**Ratchet crimping pliers for open-barrel terminals**

**Who and why**
- Electricians and vehicle fitters crimp terminals onto stranded wire in workshops and vans. A half-finished crimp looks sound and fails later, so the tool must insist on a full squeeze.

**What it must do**
- Take three terminal sizes without changing parts. Greatest finished width, height on wire and height on insulation, in mm:
  - 0.5–1 mm²: 6, 2.0, 2.6
  - 1.5–2.5 mm²: 7, 2.3, 2.9
  - 4–6 mm²: 9, 3.2, 3.9
- Press with 2, 3 and 5 kN respectively, from one hand giving at most 310 N.
- Hold a terminal part-closed, in at least five positions, while the other hand brings the wire.
- Open only after a full crimp, then by itself in any attitude.
- Let the user free a jam by hand.

**Limits**
- Closed length 250 mm, thickness 22 mm (tool-roll pocket), mass 550 g.
- 310 N squeezed onto a wrong or solid object, in any size position, must bend nothing.
- Life 50,000 crimps. Pressing force can be reset for wear, and the setting must not drift. Worn forming faces can be replaced.
- Dust and oily hands; greasing is acceptable.
- Replaceable fasteners to ISO or DIN.

**Business**
- 50,000 a year.
- Factory cost €15, for a shelf price near €45.
- Maker: a sheet-metal hand-tool works. Its presses take hardenable steel up to 4 mm thick. Assembly is by hand, with no individual fitting.

The designer's answer:

**Five kilonewtons from one hand**

The largest terminal sets the load. I put its cavity nearest the main pivot, 21 mm out, so 5 kN there is 105 Nm on the jaw. The same moment gives 3.3 kN at 31.6 mm and 2.6 kN at 40.7 mm, enough for the smaller sizes.

A plain lever is the simplest tool. At the full 250 mm length the palm sits about 150 mm behind the pivot, a leverage of 150/21 = 7. The hand would have to give 700 N, so the plain lever loses.

A toggle gives its leverage late, where the crimp needs it. The jaw turns on A. The moving handle joins it at B, 38 mm away, and a link runs from C on the handle to D in the frame. B to C is 18.5 mm and C to D is 22 mm. Mid-grip lies 95 mm from B. With the toggle at 167.5 degrees, leverage is 95/(18.5 × sin 12.5°) × 36/21, about 40. The handle swings 66 degrees and the jaw nearly 30.

**Closing fully, but not locking shut**

Flat lands on the dies meet after 28.3 degrees of jaw and fix the crimp height. The linkage drives on by about 1.2 degrees before the ratchet frees. That travel is there to take up pin play and spring the plates, so that the dies are still together at release.

Driving the toggle to dead centre would give more force, but the sprung plates could then hold it shut. I stop it at 170 degrees, where the link's flank meets the jaw. The opening arm is 18.5 × sin 10° = 3.2 mm. Friction at the pins uses about 14 mm times its coefficient, so the tool opens up to a coefficient of roughly 0.2. Greased steel is nearer 0.15.

**Plates instead of forgings**

Forged jaws would need slots milled for the link and dies, which the €15 target does not favour. Solid handles and a solid nose, 10 mm thick, would also add about 110 g and break the mass limit. I use pairs of 2.5 mm C45 plates, 5.2 mm apart. Jaw, link and pawl work in that gap.

The presses stop at 4 mm, so the 5 mm jaw and link are each two laminations. The jaw plates step outward near the nose to take a 5 mm die tang. The step is a shallow 22 degrees, with bends of 3.75 mm inside radius. Both die seats have a 4 mm root radius, because bending peaks there.

The plates are pierced and blanked, their pivot holes shaved, then hardened: the frame to 48 HRC and the handles to 42. The smallest pierced holes are 3 mm, 1.2 times the sheet, which punches can stand; smaller ones are drilled. One handle plate serves both sides, and the two frame plates share an outline.

**A ratchet that only lets go at the end**

A one-way pawl would stop the handle opening, but the user would have to lift it after every crimp, finished or not. I want one that frees itself, and only after it has passed the whole row of teeth.

The link carries ten teeth on a 17.5 mm radius about C, at 1.9 mm pitch, giving nine holding positions. The pawl rides on the handle. Its spring points the tip at C, where it reaches 1.8 mm inside the tooth crests. It therefore has to tilt and trail. If the hand lets go, the tip wedges as a strut. Beyond the last tooth it drops into a notch, centres, and can tilt the other way for opening.

A hand that has given 310 N leaves about 16 Nm between handle and link. At a 10 mm arm that puts 1.6 kN through the pawl. Its 2.2 by 3 mm tip sees 240 MPa. Link and pawl are C45 at about 50 HRC with broached teeth and tip. The pawl pin is 23MnB4, stronger than the other rivets but soft enough to set.

**Pins that fit the pocket**

An M8 bolt and nut across the 10.2 mm plates would be over 22 mm thick. Headed pins with DIN 6799 rings are lower. At 5 kN, pin A carries about 7.7 kN in double shear, 79 MPa on its 7.88 mm shank. Pins are cold-headed 42CrMo4, hardened and ground.

**Adjustment in place of fitting**

Blanked parts vary and dies wear. Selecting links by hand would break the no-fitting rule, so D is an eccentric with 0.25 mm throw. A wheel with twelve notches turns it in 30-degree steps, and an M2.5 screw locks it. The middle setting stands square to the toggle, with three notches tighter and three slacker. One notch from the middle moves the jaw about 0.2 degrees.

**Dies and grips**

The dies are separate 42CrMo4 investment castings with hardened, ground seats. Their shoulders bear on the plate edges, so the M4 screws hold and locate them without carrying the crimp. Each comes out with one screw.

The grips are one polypropylene moulding used twice. A long core forms the pocket, which tapers by 0.5 degrees a side. Barbs on the plates snap into a window. A bent DC01 strip closes the frame's back edge, from near the main pivot to the grip, against dust and the palm.

Three wire springs return the parts: one pulls the link out of the toggle, one opens the jaw and one centres the pawl. Screws, washers, rings and spring pegs are bought to standard sizes; the two jaw rivets are bought too.

**Order of assembly**

1. Rivet the jaw plates, dowel the link plates, and build the handle around its pawl.
2. Push pin A and the eccentric through the back frame plate. Add rivets, peg and back strip.
3. Lay in jaw and link, hook on their springs, add the front plate and set the rivets.
4. Slide on the handle and insert pins B and C.
5. Fit wheel, rings, lock screw and dies. Set the pressure with sample crimps, then press on the grips.

**Check against the brief**

- **Terminal sizes:** widths met, about 5.5, 6.5 and 8.2 mm against 6, 7 and 9. Heights are not shown: the cavities are cut to the very limits, so springback or die tolerance would take a crimp over. They must be made lower by what real crimps show.
- **Pressing force:** to be tested. If all 5 kN came as the lands first touch, with no pin play, leverage would be 18 and the hand 280 N before friction. Play carries the toggle further in, and I estimate 235 N with friction.
- **Holding positions:** met, nine against five.
- **Full crimp before opening:** not shown yet. The ratchet insists on the full stroke, unless the user pushes the jam release. But at 105 Nm and the middle setting, 0.8 degrees of pin play and an estimated 0.4 of springing use up all of the 1.2. The springing has to be measured and the factory setting tightened to suit; a harder crimp needs a tighter notch.
- **Opening by itself:** to be tested. The return has little to spare on its last tooth, and with the jaws straight up the handle may rest about 3 degrees short of open. The jaw spring must be made stronger to close that gap, with hooks to bear it. Pins run dry can stick. I kept the pawl spring light for the return's sake.
- **Freeing a jam by hand:** missed on the last teeth, where the release tail lies between the guards and needs a screwdriver tip. Before release, the tail must reach out to where a bare finger can push it at every tooth; its shape, and its room in the closed tool and the 22 mm pocket, have to be worked out.
- **310 N on a solid object:** missed. Just short of the stop, leverage reaches 50. That is about 325 Nm on the jaw, three times the rated moment, and can bend it, worst in the outer cavities. Correct terminals let the stop take the excess. Before release, the jaw and frame plates, dies and pins must be made strong enough to carry 325 Nm unbent in every cavity, within the mass limit. The model does not yet have these stronger parts, nor the release tail that a bare finger can push at every tooth.
- **Life:** to be tested. The jaw spring's hooks are the most highly stressed.
- **Resetting and replacement:** met, by the locked wheel, whose three tighter notches give about 0.4 degrees of jaw, less what the factory setting takes, and the screwed dies.
- **Closed length:** met, 226 mm of 250.
- **Thickness:** met, 19.6 mm of 22, over the guards.
- **Mass:** met as drawn, 470 g of 550, without the stronger parts.
- **Dust and oil:** to be tested; pivots are greased, not sealed.
- **Standard fasteners:** met; screws to ISO 7045, rings to DIN 6799.
- **Press limit:** met; the thickest hardened sheet is 3 mm of 4.
- **No individual fitting:** open. The eccentric replaces fitting only if its 0.25 mm either way covers the tolerances of plates, pins and dies and leaves some for wear; that stack has to be added up.
- **Cost and volume:** not costed. Blanked plates, the shared handle plate and the shared grip serve both; parts, tooling and assembly time at 50,000 a year have to be priced against €15.

design.py (build123d, millimetres) builds the pieces and their assembly, and ends with product, the parts list, where each made piece names the folder of its shop programs. Its other words: bodies: what moves as one, the first standing still; joins: how the copies of a body hold; joints: a tree, each at 0 in the pose drawn; stops: copies that meet at the end of a range; loops: pins that close a linkage; springs: their two ends; order: each copy with the way it comes from, and how far; show: about six seconds of the product at work; stands: false if it is held, hung or bolted down; comes_out: pulls right out; yearly: how many are made in a year; spec: the ratings, loads, sizes and flows of such a product.

FILE: design.py
"""Ratchet crimping pliers, lying open. The main pivot A is the origin of the plan; the front is up."""
from math import acos, atan2, cos, degrees, radians, sin, tan

from build123d import *


def polar(radius, angle):
    return Vector(radius, 0).rotate(Axis.Z, angle)


def heading(v):
    return degrees(atan2(v.Y, v.X))


def corner(a, b, opposite):
    """The angle between sides a and b of a triangle."""
    return degrees(acos((a**2 + b**2 - opposite**2) / (2 * a * b)))


def tangents(arcs):
    """The straight edges that join arcs (centre, radius), taken anticlockwise; a negative radius is hollow."""
    arcs, lines = [(Vector(centre), r) for centre, r in arcs], []
    for (p, r), (q, s) in zip(arcs, arcs[1:] + arcs[:1]):
        out = polar(1, heading(q - p) - degrees(acos((r - s) / (q - p).length)))
        lines.append(Edge.make_line(p + out * r, q + out * s))
    return lines


def contour(arcs):
    """The face inside these arcs and their tangents."""
    lines = tangents(arcs)
    return Face(Wire(lines + [Edge.make_tangent_arc(a @ 1, a % 1, b @ 0) for a, b in zip(lines, lines[1:] + lines[:1])]))


def on(plane, arcs):
    """Arcs laid out from a plane, which may be turned over."""
    return [(plane.from_local_coords(centre), r) for centre, r in arcs][::round(plane.z_dir.Z)]


# Layers: jaw, link and pawl lie in the gap between the outer plates
PLATE, GAP = 2.5, 5.2
FACE = GAP / 2 + PLATE
FIT, PLAY, END_PLAY = 0.12, 0.1, 0.25  # in pivot holes, which are shaved and then hardened; elsewhere; under the rings
SNUG = 0.07  # the pins' holes in the outer plates are this much smaller

# Pivots: A jaw to frame, B jaw to handle, C handle to link, D eccentric in the frame, E link on its cam, P pawl
A, B, C, D, P = Vector(0, 0), Vector(33.5, 17.5), Vector(49.7, 26.5), Vector(50.5, 4.5), Vector(54, 51)
MAIN_D, JAW_PIN_D, FRONT_JOURNAL_D = 8, 7, 6
CAM_D, BACK_JOURNAL_D, THROW, THROW_ANGLE = 7.5, 9, 0.25, 228  # the working setting, square to the toggle: three notches tighter, three slacker
E = D + polar(THROW, THROW_ANGLE)
FRAME_TILT, JAW_TILT = 15, -13.3
FRAME_SEAT, JAW_SEAT = Plane.XY.rotated((0, 0, FRAME_TILT)), Plane.XY.rotated((0, 0, JAW_TILT))

# The toggle B-C-E stops where the link's flank meets the jaw, so far short of centre that its greased pins can't lock it under load.

# The dies are shut after SWING. The linkage then drives the jaw on by 1.2 degrees, which takes up the pins' play (0.8) and springs
# the plates as far as a crimp does (0.4); only then, at a toggle angle of 167.5, does the pawl let go.
TOGGLE_STOP, SWING = 170, FRAME_TILT - JAW_TILT
BC, CE = (C - B).length, (C - E).length
BE = (polar(BC, TOGGLE_STOP) - Vector(CE, 0)).length
FULL_SWING = heading(E) + corner(B.length, E.length, BE) - heading(B)
STROKE = FULL_SWING + heading(C - B) - heading(E - B.rotate(Axis.Z, FULL_SWING)) - corner(BC, BE, CE)

# Dies, along and across their seats; the lands meet at LAND
DIE_TIP, DIE_HEEL, LAND_R, SHOULDER_R = -46, -14.5, 0.5, 1.5
NEST_SEAT, PUNCH_TOP, LAND, PUNCH_SEAT = 5.5, -1.3, -3.5, -7
CAVITIES = [(-40.7, 4.8, 2.0, 2.6), (-31.6, 5.8, 2.3, 2.9), (-21, 7.4, 3.2, 3.9)]  # 0.5-1, 1.5-2.5 and 4-6 mm2: place, width, height on wire and on insulation
NEST_PLAY, NEST_FLARE, NEST_STEP, ARCH_RISE, CUSP, PUNCH_FLANK = 0.15, 0.55, 1.5, 0.6, 0.35, 83
SCREW_X, SCREW_IN, SCREW_D = -29.5, 5.5, 4
NEST_SCREW, PUNCH_SCREW = Vector(SCREW_X, NEST_SEAT + SCREW_IN), Vector(SCREW_X, PUNCH_SEAT - SCREW_IN)
SCREW_L, SCREW_FIT, DIE_TANG_T = 10, SCREW_D + PLAY, 5  # the screw fits back plate and tang closely, which locates the die, and draws the tapped front plate on
DIE_TANG = [(DIE_TIP, 0), (-18, 0), (-18, 2.5), (-27.5, 10.5), (DIE_TIP, 10.5)]  # along the seat and in from it
TANG_ROOT, RELIEF_W, RELIEF_H = 0.4, 2.6, 0.3  # run-out for the grinding wheel

# Grip: x runs along its straight inner side, y toward the hand
FIXED_GRIP = Plane((71.5, 17), polar(1, 8.5), (0, 0, -1))
MOVING_GRIP = Plane((61.2, 55.8), polar(1, 86), (0, 0, 1))
GRIP_T, GRIP_WALL, BACK_R, INNER_R, DRAFT, CORE_DRAFT = 17, 2.5, 5, 2.5, 1, 0.5
WAIST, WAIST_R, BUTT, BUTT_R = (90, 211.9), 200, Vector(101.5, 6.1), 6
GRIP = [((-25, -6), 6), ((99.5, -6), 6), (BUTT, BUTT_R), (WAIST, -WAIST_R), ((15.5, 19.6), 6), ((13, 60.7), -35), ((-20, 30), 6)]  # before trimming
GUARD_SLANT, GUARD_L, GUARD_W, GUARD_T, GUARD_R, GUARD_EDGE_R, GUARD_BLEND = 20, 36.5, 2.6, 19.6, 3.5, 1.1, 1
RIBS, RIB_START, RIB_PITCH, RIB_Y, RIB_L, RIB_W, RIB_H = 3, 4.6, 6.8, 11.3, 13.5, 0.9, 0.4
HORN_NOTCH = [(-13, 22), (-1, 22), (-1, 24.5), (-13, 29.3)]
BARB_X, BARB_L, BARB_H, BARB_PLAY = 25, 5, 0.8, 0.3  # a barb on each tang snaps into a window in the grip's inner wall
TAIL_SLOT, SQUEEZE, SEAT_RIBS, SEAT_RIB_W = 18, 0.04, (4.2, 11.5, 17), 1.2  # inside the pocket
MID = GUARD_T / 2


def inner(x, r):
    """An arc on the tang's inner edge, which leans with the draft of the grip's pocket."""
    return (x, GRIP_WALL + x * tan(radians(CORE_DRAFT)) + r), r


TANG_END, TANG_R = 104, 2.7
TANG = [inner(TANG_END - TANG_R, TANG_R), (WAIST, -WAIST_R - 2.7), ((14.5, 17.4), 5), ((-11, 28.6), -5)]

# Rivets
RIVET_D, HEAD_D, HEAD_H = 3, 4, 1.1
ANCHOR, STRIP_RIVET = Vector(15.4, -8.6), Vector(7, -21.8)
JAW_RIVETS = [Vector(0.2, 15), Vector(19.2, 9.8)]
SHOULDER_D, NECK_D, NECK_W, TANG_RIVET_X, TANG_RIVET_Y = 4, 3.2, 1.6, (20, 50), 7.5
FRAME_RIVETS = [STRIP_RIVET, *(FIXED_GRIP.from_local_coords((x, TANG_RIVET_Y)) for x in TANG_RIVET_X)]
PAWL_ANCHOR, HANDLE_RIVET = (MOVING_GRIP.from_local_coords((x, TANG_RIVET_Y)) for x in TANG_RIVET_X)

# Frame plates, and handle plates (about B), whose nose meets the frame's edge as the opening stop
EYE_R, BACK_Y, KNEE_R = 9, -26.7, 4
KNEE = Vector(8.6, BACK_Y + KNEE_R)
ROOT_R = 4  # at the root of both die seats, where the bending stress is highest
THROAT = [((-10.4, -1), -1.2), ((-10.3, -3.4), 1), ((-15.4, PUNCH_SEAT + ROOT_R), -ROOT_R), ((-42, PUNCH_SEAT - 2.2), 2.2)]
FRAME = [(KNEE, KNEE_R), *on(FIXED_GRIP, [inner(-24, 10), *TANG]), ((11.3, 5.6), -3), (A, EYE_R), *on(FRAME_SEAT, THROAT), ((-26.5, BACK_Y + 5), 5)]
HANDLE = [(at - B, r) for at, r in [(B, contour(FRAME).distance_to(B)), *on(MOVING_GRIP, [inner(-31, 6), *TANG])]]
HANDLE_HOLES = [(at - B, d) for at, d in [(B, JAW_PIN_D - SNUG), (C, MAIN_D - SNUG), (P, RIVET_D), (PAWL_ANCHOR, RIVET_D), (HANDLE_RIVET, RIVET_D)]]

# Back strip: it covers the frame's back edge, hooks over a rivet, and has a tongue in the grip
STRIP_T, STRIP_R, STRIP_END, STRIP_RELIEF = 2, 1, 56, 0.5
TONGUE_W, TONGUE_L, STRIP_EYE_R = 5, 14, (SHOULDER_D + PLAY) / 2
BACK_SLOPE = heading(tangents(FRAME)[0] % 0)
STRIP_BACK = Plane(KNEE + polar(KNEE_R, BACK_SLOPE - 90), polar(1, BACK_SLOPE), (0, 0, 1))
STRIP_BEND = Vector(STRIP_RIVET.X - STRIP_EYE_R + STRIP_R, BACK_Y + STRIP_R)

# Jaw plates, laid out from their seat; two bends step each one outward to hold the die
JOG_START, JOG_R = -9.2, 1.5 * PLATE
JOG_ANGLE = 22
JOG_FLAT = (GAP / 2 - (2 * JOG_R + PLATE) * (1 - cos(radians(JOG_ANGLE)))) / sin(radians(JOG_ANGLE))
JOG_RUN = (2 * JOG_R + PLATE) * sin(radians(JOG_ANGLE)) + JOG_FLAT * cos(radians(JOG_ANGLE))
JAW_EYE_R, CHIN_TILT = 8.3, 15
JAW = [(JAW_SEAT.to_local_coords(B), JAW_EYE_R), ((-35, 12.2), 5), ((-44, NEST_SEAT + 1.5), 1.5), ((-15.5, NEST_SEAT - ROOT_R), -ROOT_R), (A, EYE_R)]
CHIN_CUT = [((-0.8, NEST_SEAT - ROOT_R), ROOT_R), ((-8, NEST_SEAT - 1), 1), ((-8, -2), 1)]  # about the middle of the step, where the sheet is not bent
JAW_PEG, PEG_D, EAR_R = polar(13, -66), 2, 2.4  # each back plate of jaw and link has an ear with a peg for its spring
JAW_EAR = on(Plane.XY.rotated((0, 0, -JAW_TILT)), [(polar(10.35, -79), -1.3), (JAW_PEG, EAR_R), (polar(11.9, -43), -2)])  # undercut on the side of the spring's coils

# Ratchet: teeth about C, and a pawl (about P) that trails over them either way and is free only beyond their ends
CREST_R, TOOTH_H, TOOTH_PITCH, TEETH, FIRST_TOOTH, TOOTH_R = 17.5, 0.8, 6.25, 10, 47, 0.2
SECTOR = [(polar(CREST_R - TOOTH_H + TOOTH_R if k % 2 else CREST_R - TOOTH_R, FIRST_TOOTH - k * TOOTH_PITCH / 2), -TOOTH_R if k % 2 else TOOTH_R) for k in range(2 * TEETH - 1)]
NOTCH = [((12.5, -13.5), 2), (polar(17.3, -34), -2), (polar(16.4, -17), -1.2)]  # the pawl drops in here when the crimp is done
RATCHET = NOTCH + SECTOR[::-1]
LINK_EYE_R, HORN_L, HORN_R = 7.5, 10.5, 2  # the horn's flank is the toggle's stop
FLANK = heading(E - C) - TOGGLE_STOP + degrees(acos((LINK_EYE_R + JAW_EYE_R) / BC))
HORN = Vector(LINK_EYE_R - HORN_R, -HORN_L).rotate(Axis.Z, FLANK)
LINK = [(HORN, HORN_R), ((0, 0), LINK_EYE_R), (E - C, LINK_EYE_R)]
LINK_PEG, DOWEL = E + polar(10.5, -125), Vector(56, 10)  # the dowel keeps the two link plates in line
LINK_EAR = [(E - C + polar(9.1, -149), -1.5), (LINK_PEG - C, EAR_R), (E - C + polar(9.1, -101), -1.5), (E - C, LINK_EYE_R)]
LINK_HOLES = [((0, 0), MAIN_D), (E - C, CAM_D), (DOWEL - C, PEG_D)]
PAWL_T, TAIL, TAIL_R = 3, Vector(11.7, 10.5), 1.7
PAWL_HUB_R, PAWL_BORE, PAWL_REACH, PAWL_TIP_W, PAWL_TIP_R = 5.7, SHOULDER_D + PLAY, 9.2, 2.2, 0.2  # the tip is square, with a corner for each way
PAWL_TIP = [((7, PAWL_TIP_W / 2 + 1.5), -1.5), ((PAWL_REACH - PAWL_TIP_R, PAWL_TIP_W / 2 - PAWL_TIP_R), PAWL_TIP_R)]
PAWL_SIDES = [Plane((0, 0), C - P, (0, 0, side)) for side in (-1, 1)]
PAWL_EYE, PAWL_EYE_D = polar(7.5, heading(PAWL_ANCHOR - P)), 2
PAWL = [((0, 0), PAWL_HUB_R), *on(PAWL_SIDES[0], PAWL_TIP[::-1]), *on(PAWL_SIDES[1], PAWL_TIP[::-1]),
        ((0, 0), PAWL_HUB_R), (TAIL, TAIL_R), ((4.8, 9), -1.9), (PAWL_EYE, 2.5)]
WASHER_D, WASHER_BORE, WASHER_T = 9, 4.3, 0.8  # ISO 7089 M4, one on each side of the pawl

# Adjusting wheel and its lock screw, on the back
WHEEL_D, WHEEL_T, NOTCHES, NOTCH_D, STUB_D, STUB_FLAT = 21, 1.5, 12, 2.9, 6, 2.2
LOCK_D, LOCK_L, LOCK_PITCH, LOCK_R, LOCK_ANGLE = 2.5, 4, 0.45, 10, 215
LOCK = D + polar(LOCK_R, LOCK_ANGLE)

# Pins, with grooves for DIN 6799 rings (groove, outside, thickness)
BIG_RING, SMALL_RING, GROOVE_W = (6, 12, 0.7), (4, 9, 0.7), 0.75
PIN_PROUD, SHAFT_PROUD, PIN_CHAMFER = 2.4, 3, 0.4
PIN_HEAD_RIM, PIN_HEAD_H, CAM_LEAD = 1.5, 2, 0.6
RING_Z, WHEEL_Z = FACE + END_PLAY, -FACE - WHEEL_T
BACK_RING_Z = WHEEL_Z - END_PLAY - GROOVE_W

# Extension springs (wire, outside, coils), close-wound and stretched from hook to hook; the odd quarter coil crosses the pawl spring's hooks.
# The opening spring pulls the link out of the toggle; the jaw spring takes over where the link stands still, and holds the tool open.
OPENING_SPRING, JAW_SPRING, PAWL_SPRING = (0.8, 4.9, 26), (0.7, 4.9, 22), (0.5, 4.6, 14.25)
FRAME_PEG, PEG_L, LONG_PEG_L = Vector(-18.7, -23.7), 4, 6
HOOK_SEAT_D, HOOK_SEAT_H = 6, 0.5  # the ears are sunk for the hooks


def hooks(sizes, start, start_d, end, end_d):
    """The ends of a spring that is hooked round two studs."""
    pull = (end - start).normalized()
    return start - pull * (start_d + sizes[0]) / 2, end + pull * (end_d + sizes[0]) / 2


OPENING_ENDS, JAW_ENDS = hooks(OPENING_SPRING, ANCHOR, NECK_D, LINK_PEG, PEG_D), hooks(JAW_SPRING, FRAME_PEG, PEG_D, JAW_PEG, PEG_D)
PAWL_ENDS = P + PAWL_EYE, hooks(PAWL_SPRING, P, 0, PAWL_ANCHOR, NECK_D)[1]


def frame_holes(front):
    screw = FRAME_SEAT.from_local_coords(PUNCH_SCREW)
    own = [(D, FRONT_JOURNAL_D), (screw, SCREW_D)] if front else [(D, BACK_JOURNAL_D), (screw, SCREW_FIT), (LOCK, LOCK_D), (FRAME_PEG, PEG_D)]
    return [(A, MAIN_D - SNUG), *own, *((at, RIVET_D) for at in (ANCHOR, *FRAME_RIVETS))]


def jaw_holes(front):
    seat = JAW_SEAT.to_local_coords
    own = [(NEST_SCREW, SCREW_D)] if front else [(NEST_SCREW, SCREW_FIT), (seat(JAW_PEG), PEG_D)]
    return [(A, MAIN_D), (seat(B), JAW_PIN_D), *own, *((seat(at), RIVET_D + PLAY) for at in JAW_RIVETS)]


def barbed(arcs, grip, origin=A):
    """A plate's outline, with the barb that keeps its grip on."""
    edge = inner(BARB_X, 0)[0][1]
    barb = [(BARB_X, edge + BARB_H), (BARB_X, edge - BARB_H), (BARB_X + BARB_L / 2, edge - BARB_H), (BARB_X + 1.5 * BARB_L, edge + BARB_H)]
    with BuildSketch() as sketch:
        add(contour(arcs))
        Polygon(*[grip.from_local_coords(at) - origin for at in barb][::round(grip.z_dir.Z)], align=None)
    return sketch.face()


def plate(outline, holes, thickness=PLATE):
    with BuildPart() as part:
        with BuildSketch():
            add(outline)
            for at, d in holes:
                with Locations(at):
                    Circle(d / 2, mode=Mode.SUBTRACT)
        extrude(amount=thickness)
    return part.part


def make_frame_front():
    return plate(barbed(FRAME, FIXED_GRIP), frame_holes(True))


def make_frame_back():
    return plate(barbed(FRAME, FIXED_GRIP), frame_holes(False))


def make_handle_plate():
    return plate(barbed(HANDLE, MOVING_GRIP, B), HANDLE_HOLES)


def jaw_plate(arcs, holes):
    """It steps up from z = 0."""
    reach = (JOG_R + PLATE / 2) * tan(radians(JOG_ANGLE / 2))
    foot, top = Vector(JOG_START - reach, PLATE / 2), Vector(JOG_START - JOG_RUN + reach, FACE - PLATE / 2)
    slope = Plane(Plane.XZ.from_local_coords((foot + top) / 2), Vector(1, 0).rotate(Axis.Y, CHIN_TILT), Vector(0, 0, 1).rotate(Axis.Y, CHIN_TILT))
    with BuildPart() as part:
        with BuildSketch(Plane.XZ):
            with BuildLine():
                FilletPolyline((50, foot.Y), foot, top, (-50, top.Y), radius=JOG_R + PLATE / 2)
            trace(line_width=PLATE)
        extrude(amount=50, both=True)
        add(plate(contour(arcs), holes, FACE + 1), mode=Mode.INTERSECT)
        with BuildSketch(slope):  # the chin's edge stands square to the sheet
            add(contour(CHIN_CUT))
        extrude(amount=FACE, both=True, mode=Mode.SUBTRACT)
    return part.part


def hook_seat(piece, at, z):
    """The piece with its ear sunk from the face at z."""
    with BuildPart() as part:
        add(piece)
        with Locations((at.X, at.Y, z)):
            Cylinder(HOOK_SEAT_D / 2, 2 * HOOK_SEAT_H, mode=Mode.SUBTRACT)
    return part.part


def make_jaw_front():
    return jaw_plate(JAW, jaw_holes(True))


def make_jaw_back():
    return hook_seat(jaw_plate(JAW + JAW_EAR, jaw_holes(False)).mirror(Plane.XY), JAW_SEAT.to_local_coords(JAW_PEG), 0)


def make_link_front():
    return plate(contour(LINK + RATCHET), LINK_HOLES)


def make_link_back():
    return hook_seat(plate(contour(LINK + LINK_EAR + RATCHET), [*LINK_HOLES, (LINK_PEG - C, PEG_D)]), LINK_PEG - C, PLATE)


def make_pawl():
    return plate(contour(PAWL), [((0, 0), PAWL_BORE), (PAWL_EYE, PAWL_EYE_D)], PAWL_T)


def wheel_outline():
    with BuildSketch() as bore:
        Circle(STUB_D / 2)
        split(bisect_by=Plane.YZ.offset(STUB_FLAT), keep=Keep.BOTTOM)
    with BuildSketch() as sketch:
        Circle(WHEEL_D / 2)
        with PolarLocations(LOCK_R, NOTCHES, LOCK_ANGLE - THROW_ANGLE):
            Circle(NOTCH_D / 2, mode=Mode.SUBTRACT)
        fillet(sketch.vertices().filter_by(lambda v: abs(Vector(v).length - WHEEL_D / 2) < 0.01), 0.5)
        add(bore.sketch, mode=Mode.SUBTRACT)
    return sketch.face()


def make_adjusting_wheel():
    return plate(wheel_outline(), [], WHEEL_T)


def make_back_strip():
    with BuildPart() as part:
        with BuildSketch() as side:
            with BuildLine():
                eye = CenterArc(STRIP_RIVET, STRIP_EYE_R + STRIP_T / 2, 0, 180)
                bend = CenterArc(STRIP_BEND, STRIP_R + STRIP_T / 2, 180, 90)
                knee = CenterArc(KNEE, KNEE_R + STRIP_T / 2, 270, BACK_SLOPE)
                Line(eye @ 1, bend @ 0)
                Line(bend @ 1, knee @ 0)
                PolarLine(knee @ 1, STRIP_END + TONGUE_L, BACK_SLOPE)
            trace(line_width=STRIP_T)
        extrude(amount=TONGUE_W / 2, both=True)
        with BuildSketch():  # full width where it lies on the plates' edges
            add(side.sketch)
            start, end = STRIP_BEND.X + STRIP_RELIEF, STRIP_BACK.from_local_coords
            Polygon((start, BACK_Y + 1), (start, BACK_Y - 5), end((STRIP_END, -5)), end((STRIP_END, 1)), align=None, mode=Mode.INTERSECT)
        extrude(amount=FACE, both=True)
    return part.part


def die_bar(seat):
    """A die's outline from its shoulders to its lands."""
    with BuildSketch() as bar:
        with Locations(((DIE_TIP + DIE_HEEL) / 2, (seat + LAND) / 2)):
            Rectangle(DIE_HEEL - DIE_TIP, abs(seat - LAND))
        for y, r in ((LAND, LAND_R), (seat, SHOULDER_R)):
            fillet(bar.vertices().filter_by_position(Axis.Y, y - 0.1, y + 0.1), r)
    return bar.sketch


def die_tang(seat, nose):
    """The tang lies between its plates and follows their nose."""
    way = 1 if seat > LAND else -1
    with BuildPart() as part:
        with BuildSketch():
            Polygon(*((x, seat + way * y) for x, y in DIE_TANG), align=None)
            add(nose, mode=Mode.INTERSECT)
            with Locations(((DIE_TIP + DIE_HEEL) / 2, seat + way * TANG_ROOT / 2)):
                Rectangle(DIE_HEEL - DIE_TIP - 2 * SHOULDER_R, TANG_ROOT)
            with Locations((SCREW_X, seat + way * SCREW_IN)):
                Circle(SCREW_FIT / 2, mode=Mode.SUBTRACT)
        extrude(amount=DIE_TANG_T / 2, both=True)
        with Locations(*((0, seat, side * (DIE_TANG_T / 2 - RELIEF_H + 1)) for side in (1, -1))):
            Box(-2 * DIE_TIP, 2 * RELIEF_W, 2, mode=Mode.SUBTRACT)
    return part.part


def make_nest_die():
    """Each nest has one arch for the insulation, in front, and two lower ones that press the terminal's barrel into the wire."""
    with BuildPart() as part:
        for z0, z1, arches in ((NEST_STEP, FACE, 1), (-FACE, NEST_STEP, 2)):
            with BuildSketch(Plane.XY.offset(z0)) as bar:
                add(die_bar(NEST_SEAT))
                for x, width, *heights in CAVITIES:
                    half, roof = width / 2 + NEST_PLAY, PUNCH_TOP + heights[-arches]
                    left, right = ([(x + way * half, roof - ARCH_RISE * half / arches), (x + way * (half + NEST_FLARE), LAND)] for way in (-1, 1))
                    feet = [left[0], right[0]] if arches == 1 else [left[0], (x, roof - CUSP), right[0]]
                    with BuildLine():
                        Polyline(*left, *right[::-1])
                        for a, b in zip(feet, feet[1:]):
                            ThreePointArc(a, ((a[0] + b[0]) / 2, roof), b)
                    make_face(mode=Mode.SUBTRACT)
                fillet(bar.vertices().filter_by_position(Axis.Y, LAND - 0.1, LAND + 0.1).sort_by(Axis.X)[1:-1], LAND_R)
            extrude(amount=z1 - z0)
        add(die_tang(NEST_SEAT, contour(JAW)))
    return part.part

def make_punch_die():
    with BuildPart() as part:
        with BuildSketch() as bar:
            add(die_bar(PUNCH_SEAT))
            for x, width, *_ in CAVITIES:
                with Locations((x, LAND)):
                    Trapezoid(width + NEST_FLARE, PUNCH_TOP - LAND, PUNCH_FLANK, align=(Align.CENTER, Align.MIN))
            fillet(bar.vertices().filter_by_position(Axis.Y, LAND - 0.1, PUNCH_TOP + 0.1).sort_by(Axis.X)[1:-1], LAND_R)
        extrude(amount=FACE, both=True)
        add(die_tang(PUNCH_SEAT, contour(FRAME).rotate(Axis.Z, -FRAME_TILT)))
    return part.part

def turned(profile, grooves):
    with BuildPart() as part:
        with BuildSketch(Plane.XZ):
            Polygon(*profile, align=None)
            for d, z in grooves:
                with Locations((d / 2, z)):
                    Rectangle(d, GROOVE_W, align=Align.MIN, mode=Mode.SUBTRACT)
        revolve(axis=Axis.Z)
    return part.part


def pin_profile(d, stock=0):
    """Radius and height from the head up, without the groove. stock: left for grinding."""
    r, head, foot, top, c = (d - FIT) / 2 + stock, d / 2 + PIN_HEAD_RIM, -FACE - PIN_HEAD_H, FACE + PIN_PROUD, PIN_CHAMFER
    return [(0, foot), (head - c, foot), (head, foot + c), (head, -FACE), (r, -FACE), (r, top - c), (r - c, top), (0, top)]


def make_main_pin():
    return turned(pin_profile(MAIN_D), [(BIG_RING[0], RING_Z)])


def make_jaw_pin():
    return turned(pin_profile(JAW_PIN_D), [(SMALL_RING[0], RING_Z)])


def shaft_profile():
    """The stub for the wheel, the back journal, the round that the cam is cut from, with a cone to lead the link on, and the front journal."""
    stub, back, cam, front = ((d - FIT) / 2 for d in (STUB_D, BACK_JOURNAL_D, CAM_D + 2 * (THROW + PLAY), FRONT_JOURNAL_D))
    foot, seat, step, top, c = WHEEL_Z - PIN_PROUD, PLAY - FACE, GAP / 2 - PLAY, FACE + SHAFT_PROUD, PIN_CHAMFER
    return [(0, foot), (stub - c, foot), (stub, foot + c), (stub, seat), (back, seat), (back, -GAP / 2 - c), (back - c, -GAP / 2), (cam, -GAP / 2),
            (cam, step - CAM_LEAD), (front, step), (front, top - c), (front - c, top), (0, top)]


def make_eccentric_shaft():
    """The cam lies toward +x, and so does the flat for the wheel."""
    with BuildPart() as part:
        add(turned(shaft_profile(), [(SMALL_RING[0], RING_Z), (SMALL_RING[0], BACK_RING_Z)]))
        with BuildSketch(Plane.XY.offset(-GAP / 2)):
            Circle(BACK_JOURNAL_D)
            with Locations((THROW, 0)):
                Circle((CAM_D - FIT) / 2, mode=Mode.SUBTRACT)
        extrude(amount=GAP, mode=Mode.SUBTRACT)
        with Locations((STUB_FLAT - FIT / 2, 0, PLAY - FACE)):
            Box(STUB_D, STUB_D, FACE, align=(Align.MIN, Align.CENTER, Align.MAX), mode=Mode.SUBTRACT)
    return part.part


def make_rivet(grip, head_d, head_h):
    """A round-headed rivet as set, from z = 0 down through its grip."""
    with BuildPart() as part:
        with BuildSketch(Plane.XZ):
            with BuildLine():
                side = Polyline((0, head_h), (0, -grip / 2), (RIVET_D / 2, -grip / 2), (RIVET_D / 2, 0), (head_d / 2, 0))
                TangentArc(side @ 0, side @ 1, tangent=(1, 0))
            make_face()
        revolve(axis=Axis.Z)
        mirror(about=Plane.XY.offset(-grip / 2))
    return part.part


def make_shoulder_rivet():
    with BuildPart() as part:
        with Locations((0, 0, FACE)):
            add(make_rivet(2 * FACE, HEAD_D, HEAD_H))
        Cylinder(SHOULDER_D / 2, GAP)
    return part.part


def make_pawl_pin():
    """A shoulder rivet of stronger steel, for the ratchet's load."""
    return make_shoulder_rivet()


def make_spring_anchor():
    """A shoulder rivet with a neck for a spring's hook."""
    with BuildPart() as part:
        add(make_shoulder_rivet())
        Cylinder(SHOULDER_D, NECK_W, mode=Mode.SUBTRACT)
        Cylinder(NECK_D / 2, NECK_W)
    return part.part


def grip_body():
    """The solid grip, drafted both ways from z = 0."""
    guard = Plane.XY.rotated((0, 0, GUARD_SLANT))
    with BuildPart() as collar:
        with BuildSketch(guard):
            with Locations((0, -1)):
                Rectangle(GUARD_W, GUARD_L, align=Align.MIN)
        extrude(amount=GUARD_T / 2, taper=DRAFT)
        fillet(collar.edges().group_by(Axis.Z)[-1].sort_by(SortBy.LENGTH)[:2], GUARD_R)
        fillet(collar.edges().filter_by(lambda e: e.length > GUARD_W and e.center().Z > 1), GUARD_EDGE_R)
    with BuildPart() as part:
        with BuildSketch():
            add(contour(GRIP))
        extrude(amount=GRIP_T / 2, taper=DRAFT)
        fillet(part.edges().group_by(Axis.Z)[-1], BACK_R)
        split(bisect_by=Plane((0, 0), z_dir=Vector(0, 1).rotate(Axis.X, -DRAFT)))
        split(bisect_by=Plane(guard.x_dir * GUARD_W / 2, z_dir=guard.x_dir))
        fillet(part.faces().sort_by(Axis.Y)[0].edges().filter_by(lambda e: e.center().Z > 1 and e.center().X > GUARD_W), INNER_R)
        add(collar.part)
        fillet(part.edges(Select.NEW).filter_by(lambda e: e.center().Z > 1), GUARD_BLEND)
        with BuildSketch(Plane.XY.offset(GRIP_T / 2)):
            with Locations(*((RIB_START + k * RIB_PITCH, RIB_Y) for k in range(RIBS))):
                SlotOverall(RIB_L, RIB_W, rotation=90 + GUARD_SLANT)
        extrude(amount=RIB_H, taper=10)
        mirror(about=Plane.XY)
    return part.part


def grip_pocket(reach=30):
    """The room for the tang, tight by SQUEEZE a side on its edges and ribs. It runs on out of the mouth by reach."""
    length, tongue = TANG_END + reach + 1, lambda x, y: FIXED_GRIP.to_local_coords(STRIP_BACK.from_local_coords((STRIP_END + x, y)))
    with BuildPart() as part:
        with BuildSketch():
            add(contour([(centre, r - SQUEEZE) for centre, r in [inner(-reach, 1), *TANG, ((-reach, 29), 1)]]))
            Polygon(tongue(-15, -STRIP_T), tongue(-15, 1), tongue(2 * TONGUE_L, 1), tongue(2 * TONGUE_L, -STRIP_T), align=None)  # this wall holds the back strip
        extrude(amount=GRIP_T, both=True)
        with BuildSketch(Plane.XZ):
            with Locations(Location((-reach - 1, 0), -90)):
                Trapezoid(2 * (FACE + length * tan(radians(CORE_DRAFT))), length + 1, 90 - CORE_DRAFT, align=(Align.CENTER, Align.MIN))
        extrude(amount=-GUARD_L, mode=Mode.INTERSECT)
        with BuildSketch(Plane.YZ):  # ribs that bear on the tang's faces
            with Locations(*((y, side * (FACE - SQUEEZE + 1)) for y in SEAT_RIBS for side in (1, -1))):
                Rectangle(SEAT_RIB_W, 2)
        extrude(amount=TANG_END, mode=Mode.SUBTRACT)
        with BuildSketch():  # a ridge that keeps its two plates apart
            Polygon((TAIL_SLOT, 0), (length, 0), (length, GRIP_WALL + 2.3), (TAIL_SLOT, GRIP_WALL + 1), align=None)
        extrude(amount=GAP / 2 + SQUEEZE, both=True, mode=Mode.SUBTRACT)
        for y, width, height, end in ((TANG_RIVET_Y, HEAD_D + 1.6, 2 * (FACE + HEAD_H) + 1.8, TANG_RIVET_X[1] + HEAD_D), (0, 8, GAP + 1.2, TAIL_SLOT)):
            with BuildSketch(Plane.YZ.offset(-reach)):  # a channel for the rivet heads, a slot for the pawl's tail
                with Locations((y, 0)):
                    Rectangle(width, height)
            extrude(amount=reach + end, taper=CORE_DRAFT)
        with BuildSketch():
            Polygon(*HORN_NOTCH, align=None)
        extrude(amount=GAP / 2, both=True)
    return part.part


def grip_window(reach=20):
    """The window for the barbs, through the inner wall and its ridge."""
    with BuildPart() as part:
        with BuildSketch(Plane.XZ.offset(-GRIP_WALL - 2)):
            with Locations((BARB_X + BARB_L / 2, 0)):
                Rectangle(BARB_L + 2 * BARB_PLAY, 2 * (FACE + BARB_PLAY))
        extrude(amount=reach, taper=-DRAFT)
    return part.part


def make_grip():
    with BuildPart() as part:
        add(grip_body())
        add([grip_pocket(), grip_window()], mode=Mode.SUBTRACT)
    return part.part


def make_spring(sizes, ends):
    """The coils as a tube, and a hook at each end, drawn out to the middle of its wire."""
    wire, outer, coils = sizes
    r, length = (outer - wire) / 2, (ends[1] - ends[0]).length
    with BuildPart() as hook:
        with BuildLine(Plane.XZ):
            CenterArc((0, r), r, 160, 200)
            Line((r, r), (r, 2 * r + wire))
        with BuildSketch(Plane.XY.offset(2 * r + wire)):
            with Locations((r, 0)):
                Circle(0.49 * wire)
        sweep()
        split(bisect_by=Plane.XY)
    with BuildPart() as part:
        with BuildSketch(Plane.XY.offset(2 * r)):
            Circle(outer / 2)
            Circle(outer / 2 - wire, mode=Mode.SUBTRACT)
        extrude(amount=length - 4 * r)
        with Locations(Pos(), Pos(Z=length) * Rot(180, 0, 360 * coils)):
            add(hook.part)
    return part.part


def make_ring(groove, outer, thickness):
    """DIN 6799 retaining ring, open toward +x."""
    mouth = Rectangle(outer, 0.87 * groove, align=(Align.MIN, Align.CENTER))
    return plate(Circle(outer / 2) - mouth, [((0, 0), groove)], thickness)


def make_screw(d, length, head_d, head_h):
    """ISO 7045 pan head screw."""
    with BuildPart() as part:
        Cylinder(head_d / 2, head_h, align=(Align.CENTER, Align.CENTER, Align.MIN))
        fillet(part.edges().sort_by(Axis.Z)[-1], head_h * 0.55)
        Cylinder(d / 2, length, align=(Align.CENTER, Align.CENTER, Align.MAX))
        chamfer(part.edges().sort_by(Axis.Z)[0], 0.12 * d)
        with BuildSketch(Plane.XY.offset(head_h)):
            Rectangle(d * 1.1, d / 4)
            Rectangle(d / 4, d * 1.1)
        extrude(amount=-head_h * 0.6, mode=Mode.SUBTRACT)
    return part.part


def make_spring_peg(length):
    """ISO 8752 slotted pin, 2.3 across when free, as it is squeezed into its hole."""
    slot = Rectangle(PEG_D, 0.2, align=(Align.MAX, Align.CENTER))
    return plate(Circle((PEG_D + SQUEEZE) / 2) - slot, [((0, 0), 0.6 * PEG_D)], length)


def make_washer():
    return plate(Circle(WASHER_D / 2), [((0, 0), WASHER_BORE)], WASHER_T)


def point(at):
    return [at.X, at.Y, MID + at.Z]


def place(at=A, z=0, turn=0, over=False):
    """A place in the plan, z above the middle plane."""
    return Location((at.X, at.Y, MID + z), (0, 0, turn)) * Rot(180 * over, 0, 0)


def spring_place(ends, upright=False):
    """Its first hook lies flat, or stands upright."""
    pull = ends[1] - ends[0]
    return Location(Plane(point(ends[0]), (0, 0, 1) if upright else pull.rotate(Axis.Z, 90), pull))


RING_PLACES = [(A, RING_Z, 65), (C, RING_Z, 65), (B, RING_Z, 40), (D, RING_Z, 225), (D, BACK_RING_Z, LOCK_ANGLE - 180)]

if __name__ == "__main__":
    handle_plate, grip, main_pin, washer, peg = make_handle_plate(), make_grip(), make_main_pin(), make_washer(), make_spring_peg(PEG_L)
    shoulder_rivet, spring_anchor, jaw_rivet = make_shoulder_rivet(), make_spring_anchor(), make_rivet(2 * PLATE, 5.2, 1.8)
    big_ring, small_ring, die_screw = make_ring(*BIG_RING), make_ring(*SMALL_RING), make_screw(SCREW_D, SCREW_L, 8, 3.1)
    assembly = Compound(children=[
        place(z=-FACE) * make_frame_back(),  # Frame back-1
        place(z=GAP / 2) * make_frame_front(),  # Frame front-1
        place() * make_back_strip(),  # Back strip-1
        place(turn=JAW_TILT) * make_jaw_back(),  # Jaw back-1
        place(turn=JAW_TILT) * make_jaw_front(),  # Jaw front-1
        *[place(B, z) * handle_plate for z in (-FACE, GAP / 2)],  # Handle plate
        place(C, -PLATE) * make_link_back(),  # Link back-1
        place(C) * make_link_front(),  # Link front-1
        place(P, -PAWL_T / 2) * make_pawl(),  # Pawl-1
        *[place(P, z) * washer for z in (-PAWL_T / 2 - WASHER_T - PLAY, PAWL_T / 2 + PLAY)],  # Pawl washer
        place(z=(DIE_TANG_T - GAP) / 2, turn=FRAME_TILT) * make_punch_die(),  # Punch die-1
        place(z=(DIE_TANG_T - GAP) / 2, turn=JAW_TILT) * make_nest_die(),  # Nest die-1
        *[place(at, -FACE, over=True) * die_screw for at in (FRAME_SEAT.from_local_coords(PUNCH_SCREW), JAW_SEAT.from_local_coords(NEST_SCREW))],  # Die screw
        *[place(at) * main_pin for at in (A, C)],  # Main pin
        place(B) * make_jaw_pin(),  # Jaw pin-1
        place(D, turn=THROW_ANGLE) * make_eccentric_shaft(),  # Eccentric shaft-1
        place(D, WHEEL_Z, THROW_ANGLE) * make_adjusting_wheel(),  # Adjusting wheel-1
        place(LOCK, WHEEL_Z, over=True) * make_screw(LOCK_D, LOCK_L, 5, 2.1),  # Lock screw-1
        *[place(*spot) * big_ring for spot in RING_PLACES[:2]],  # Big ring
        *[place(*spot) * small_ring for spot in RING_PLACES[2:]],  # Small ring
        *[place(at) * shoulder_rivet for at in (*FRAME_RIVETS, HANDLE_RIVET)],  # Shoulder rivet
        place(P) * make_pawl_pin(),  # Pawl pin-1
        *[place(at) * spring_anchor for at in (ANCHOR, PAWL_ANCHOR)],  # Spring anchor
        *[place(at, PLATE) * jaw_rivet for at in JAW_RIVETS],  # Jaw rivet
        *[place(at, PLAY - PLATE) * peg for at in (LINK_PEG, JAW_PEG)],  # Spring peg
        place(DOWEL, -PEG_L / 2) * peg,  # Spring peg-3
        place(FRAME_PEG, PLAY - PLATE + PEG_L - LONG_PEG_L, 180) * make_spring_peg(LONG_PEG_L),  # Frame peg-1
        spring_place(OPENING_ENDS) * make_spring(OPENING_SPRING, OPENING_ENDS),  # Opening spring-1
        spring_place(JAW_ENDS) * make_spring(JAW_SPRING, JAW_ENDS),  # Jaw spring-1
        spring_place(PAWL_ENDS, True) * make_spring(PAWL_SPRING, PAWL_ENDS),  # Pawl spring-1
        *[place() * Location(plane) * grip for plane in (FIXED_GRIP, MOVING_GRIP)],  # Grip
    ])


def made(material, *names, finish="blackened steel", **more):
    return {name: {"folder": name.lower().replace(" ", "_"), "material": material, "finish": finish, **more} for name in names}


def copies(name, *numbers):
    return [f"{name}-{n}" for n in numbers]


def put(names, way, travel=20):
    return {"put": [names] if isinstance(names, str) else names, "from": list(way), "travel": travel}


def hinge(name, parent, body, at, axis, **more):
    return {"name": name, "type": "hinge", "on": parent, "moves": body, "at": point(at), "axis": axis, **more}


UP, DOWN, UNSCREWED = [0, 0, 1], [0, 0, -1], 360 * (LOCK_L / LOCK_PITCH + 1)
BOUGHT = {"Die screw": "ISO7045 M4x10", "Lock screw": "ISO7045 M2.5x4", "Pawl washer": "ISO7089 M4", "Big ring": "DIN6799 6", "Small ring": "DIN6799 4",
          "Spring peg": "slotted spring pin ISO 8752 2 x 4", "Frame peg": "slotted spring pin ISO 8752 2 x 6",
          "Jaw rivet": "RIVET 3x5"}  # named by its grip; 8.5 long before it is set
FRAME_PLATES, FRAME_STUDS = ["Frame back-1", "Frame front-1"], [*copies("Shoulder rivet", 1, 2, 3), "Spring anchor-1"]
HANDLE_PLATES, HANDLE_STUDS = copies("Handle plate", 1, 2), ["Shoulder rivet-4", "Pawl pin-1", "Spring anchor-2"]
LINK_PLATES = ["Link back-1", "Link front-1"]
RINGS = copies("Big ring", 1, 2) + copies("Small ring", 1, 2, 3)
HAND_FORCE, CRIMP_FORCE = 310, 5000  # on the largest terminal
TRAIL, RELEASE = 37, 40  # the pawl's tilt on the crests, and when its tail is pushed
SHOW = [(25, 0, 0.4), (50, TRAIL, 0.4), (54, TRAIL, 0.1), (54, 30, 0.1), (54, 30, 0.6), (58, TRAIL, 0.3), (STROKE, TRAIL, 2.2), (STROKE, 0, 0.2), (STROKE, 0, 0.3),
        (90, 0, 0.1), (77, -TRAIL, 0.2), (22, -TRAIL, 0.8), (22, 0, 0.1), (0, 0, 0.3)]

product = {
    "name": "Ratchet crimping pliers",
    "yearly": 50000,
    "stands": False,
    "pieces": {
        **made("steel C45", "Frame back", "Frame front", "Jaw back", "Jaw front", "Handle plate", "Link back", "Link front", "Pawl", "Adjusting wheel"),
        **made("alloy steel 42CrMo4", "Punch die", "Nest die", "Main pin", "Jaw pin", "Eccentric shaft"),
        **made("steel DC01", "Back strip"),
        **made("cold-heading steel C10C", "Shoulder rivet", "Spring anchor", set=True),
        **made("bolt steel 23MnB4", "Pawl pin", set=True),
        **made("spring steel", "Opening spring", "Jaw spring", "Pawl spring"),
        **made("PP", "Grip", finish="#2438a6 plastic"),
        **{name: {"bought": standard, "finish": "blackened steel"} for name, standard in BOUGHT.items()},
    },
    "bodies": {
        "frame": FRAME_PLATES,
        "jaw": ["Jaw back-1", "Jaw front-1", *copies("Jaw rivet", 1, 2), "Spring peg-2", "Nest die-1", "Die screw-2"],
        # The pivot pins and the washers float, and are counted with the plates that they lie in
        "handle": [*HANDLE_PLATES, *HANDLE_STUDS, *copies("Pawl washer", 1, 2), "Main pin-2", "Big ring-2", "Jaw pin-1", "Small ring-1", "Pawl spring-1", "Grip-2"],
        "link": [*LINK_PLATES, *copies("Spring peg", 1, 3)],
        "pawl": ["Pawl-1"],
        "eccentric": ["Eccentric shaft-1", "Adjusting wheel-1", *copies("Small ring", 2, 3)],
        "lock screw": ["Lock screw-1"],
    },
    "joins": [
        *([stud, side, "stake"] for stud in FRAME_STUDS for side in FRAME_PLATES),
        *([stud, side, "stake"] for stud in HANDLE_STUDS for side in HANDLE_PLATES),
        *([ring, pin, "snap"] for ring, pin in zip(RINGS, ["Main pin-1", "Main pin-2", "Jaw pin-1", "Eccentric shaft-1", "Eccentric shaft-1"])),
        # The grips are pressed on until the barbs drop into their windows
        *(["Grip-1", side, "snap"] for side in FRAME_PLATES),
        *(["Grip-2", side, "snap"] for side in HANDLE_PLATES),
        ["Spring peg-1", "Link back-1", "press"], ["Spring peg-2", "Jaw back-1", "press"], ["Frame peg-1", "Frame back-1", "press"],
        *(["Spring peg-3", side, "press"] for side in LINK_PLATES),
    ],
    "joints": [
        hinge("jaw", "frame", "jaw", A, UP),
        # The ratchet locks it one way at a time; with the pawl lifted it swings both ways. The lock screw keeps the setting
        hinge("squeeze", "jaw", "handle", B, DOWN, range=[0, STROKE], after={"pawl": RELEASE, "setting": 0}),
        {"name": "lock", "type": "screw", "on": "frame", "moves": "lock screw", "at": point(LOCK), "axis": DOWN, "pitch": LOCK_PITCH, "range": [0, UNSCREWED], "comes_out": True},
        # The handle need not be held for this: it floats on its spring while the cam turns
        hinge("setting", "frame", "eccentric", D, UP, range=[-180, 180], after={"lock": UNSCREWED, "squeeze": 10}, holds_by=["Lock screw-1", "Adjusting wheel-1"]),
        hinge("link", "eccentric", "link", E, UP),
        # Its spring centres it at both ends of the stroke; it trails one way on closing and the other on opening
        hinge("pawl", "handle", "pawl", P, DOWN, range=[-TRAIL, RELEASE]),
    ],
    "loops": [{"between": ["link", "handle"], "at": point(C), "axis": UP}],
    "stops": [{"joint": "squeeze", "at": 0, "between": ["Handle plate-2", "Frame front-1"]},
              {"joint": "squeeze", "at": STROKE, "between": ["Link front-1", "Jaw front-1"]}],
    "springs": [{"copy": "Opening spring-1", "from": ["frame", point(OPENING_ENDS[0])], "to": ["link", point(OPENING_ENDS[1])]},
                {"copy": "Jaw spring-1", "from": ["frame", point(JAW_ENDS[0])], "to": ["jaw", point(JAW_ENDS[1])]},
                {"copy": "Pawl spring-1", "from": ["pawl", point(PAWL_ENDS[0])], "to": ["handle", point(PAWL_ENDS[1])]}],
    # Jaw and link are laid over their pins while the frame is still open, and the springs are hooked on after them
    "order": [
        {"group": "jaw", "steps": [{"put": ["Jaw back-1"]}, put("Spring peg-2", UP), put("Jaw front-1", UP), put(copies("Jaw rivet", 1, 2), UP)]},
        {"group": "link", "steps": [{"put": ["Link back-1"]}, put(copies("Spring peg", 1, 3), UP), put("Link front-1", UP)]},
        {"group": "handle", "steps": [{"put": ["Handle plate-1"]},
                                      *(put(names, UP) for names in (HANDLE_STUDS, "Pawl washer-1", "Pawl-1", "Pawl washer-2", "Pawl spring-1", "Handle plate-2"))]},
        {"put": ["Frame back-1"]},
        put(["Main pin-1", "Eccentric shaft-1"], DOWN),
        *(put(names, UP) for names in ([*FRAME_STUDS, "Frame peg-1"], "Back strip-1", "@jaw", "@link", ["Opening spring-1", "Jaw spring-1"], "Frame front-1")),
        put("@handle", (0, 1, 0), 45),
        put(["Main pin-2", "Jaw pin-1"], DOWN),
        put("Adjusting wheel-1", DOWN),
        *(put(ring, -polar(1, turn), 10) for ring, (_, _, turn) in zip(RINGS, RING_PLACES)),
        put("Lock screw-1", DOWN),
        put("Punch die-1", -FRAME_SEAT.x_dir, 40),
        put("Nest die-1", -JAW_SEAT.x_dir, 40),
        put(copies("Die screw", 1, 2), DOWN),
        put("Grip-1", FIXED_GRIP.x_dir, 120),
        put("Grip-2", MOVING_GRIP.x_dir, 120),
    ],

    "show": [{"move": {"squeeze": squeeze, "pawl": pawl, "setting": 0}, "seconds": seconds, "steady": True} for squeeze, pawl, seconds in SHOW],
    "spec": {
        "grams": 470,
        # The crimp needs this force only over its last half millimetre, not over the whole swing
        "work": [{"drive": "squeeze", "by": "hand", "out": "jaw", "travel": SWING, "newtons": -CRIMP_FORCE * CAVITIES[-1][0]}],
        "loads": [{"joint": "squeeze", "newtons": HAND_FORCE}],
    },
}
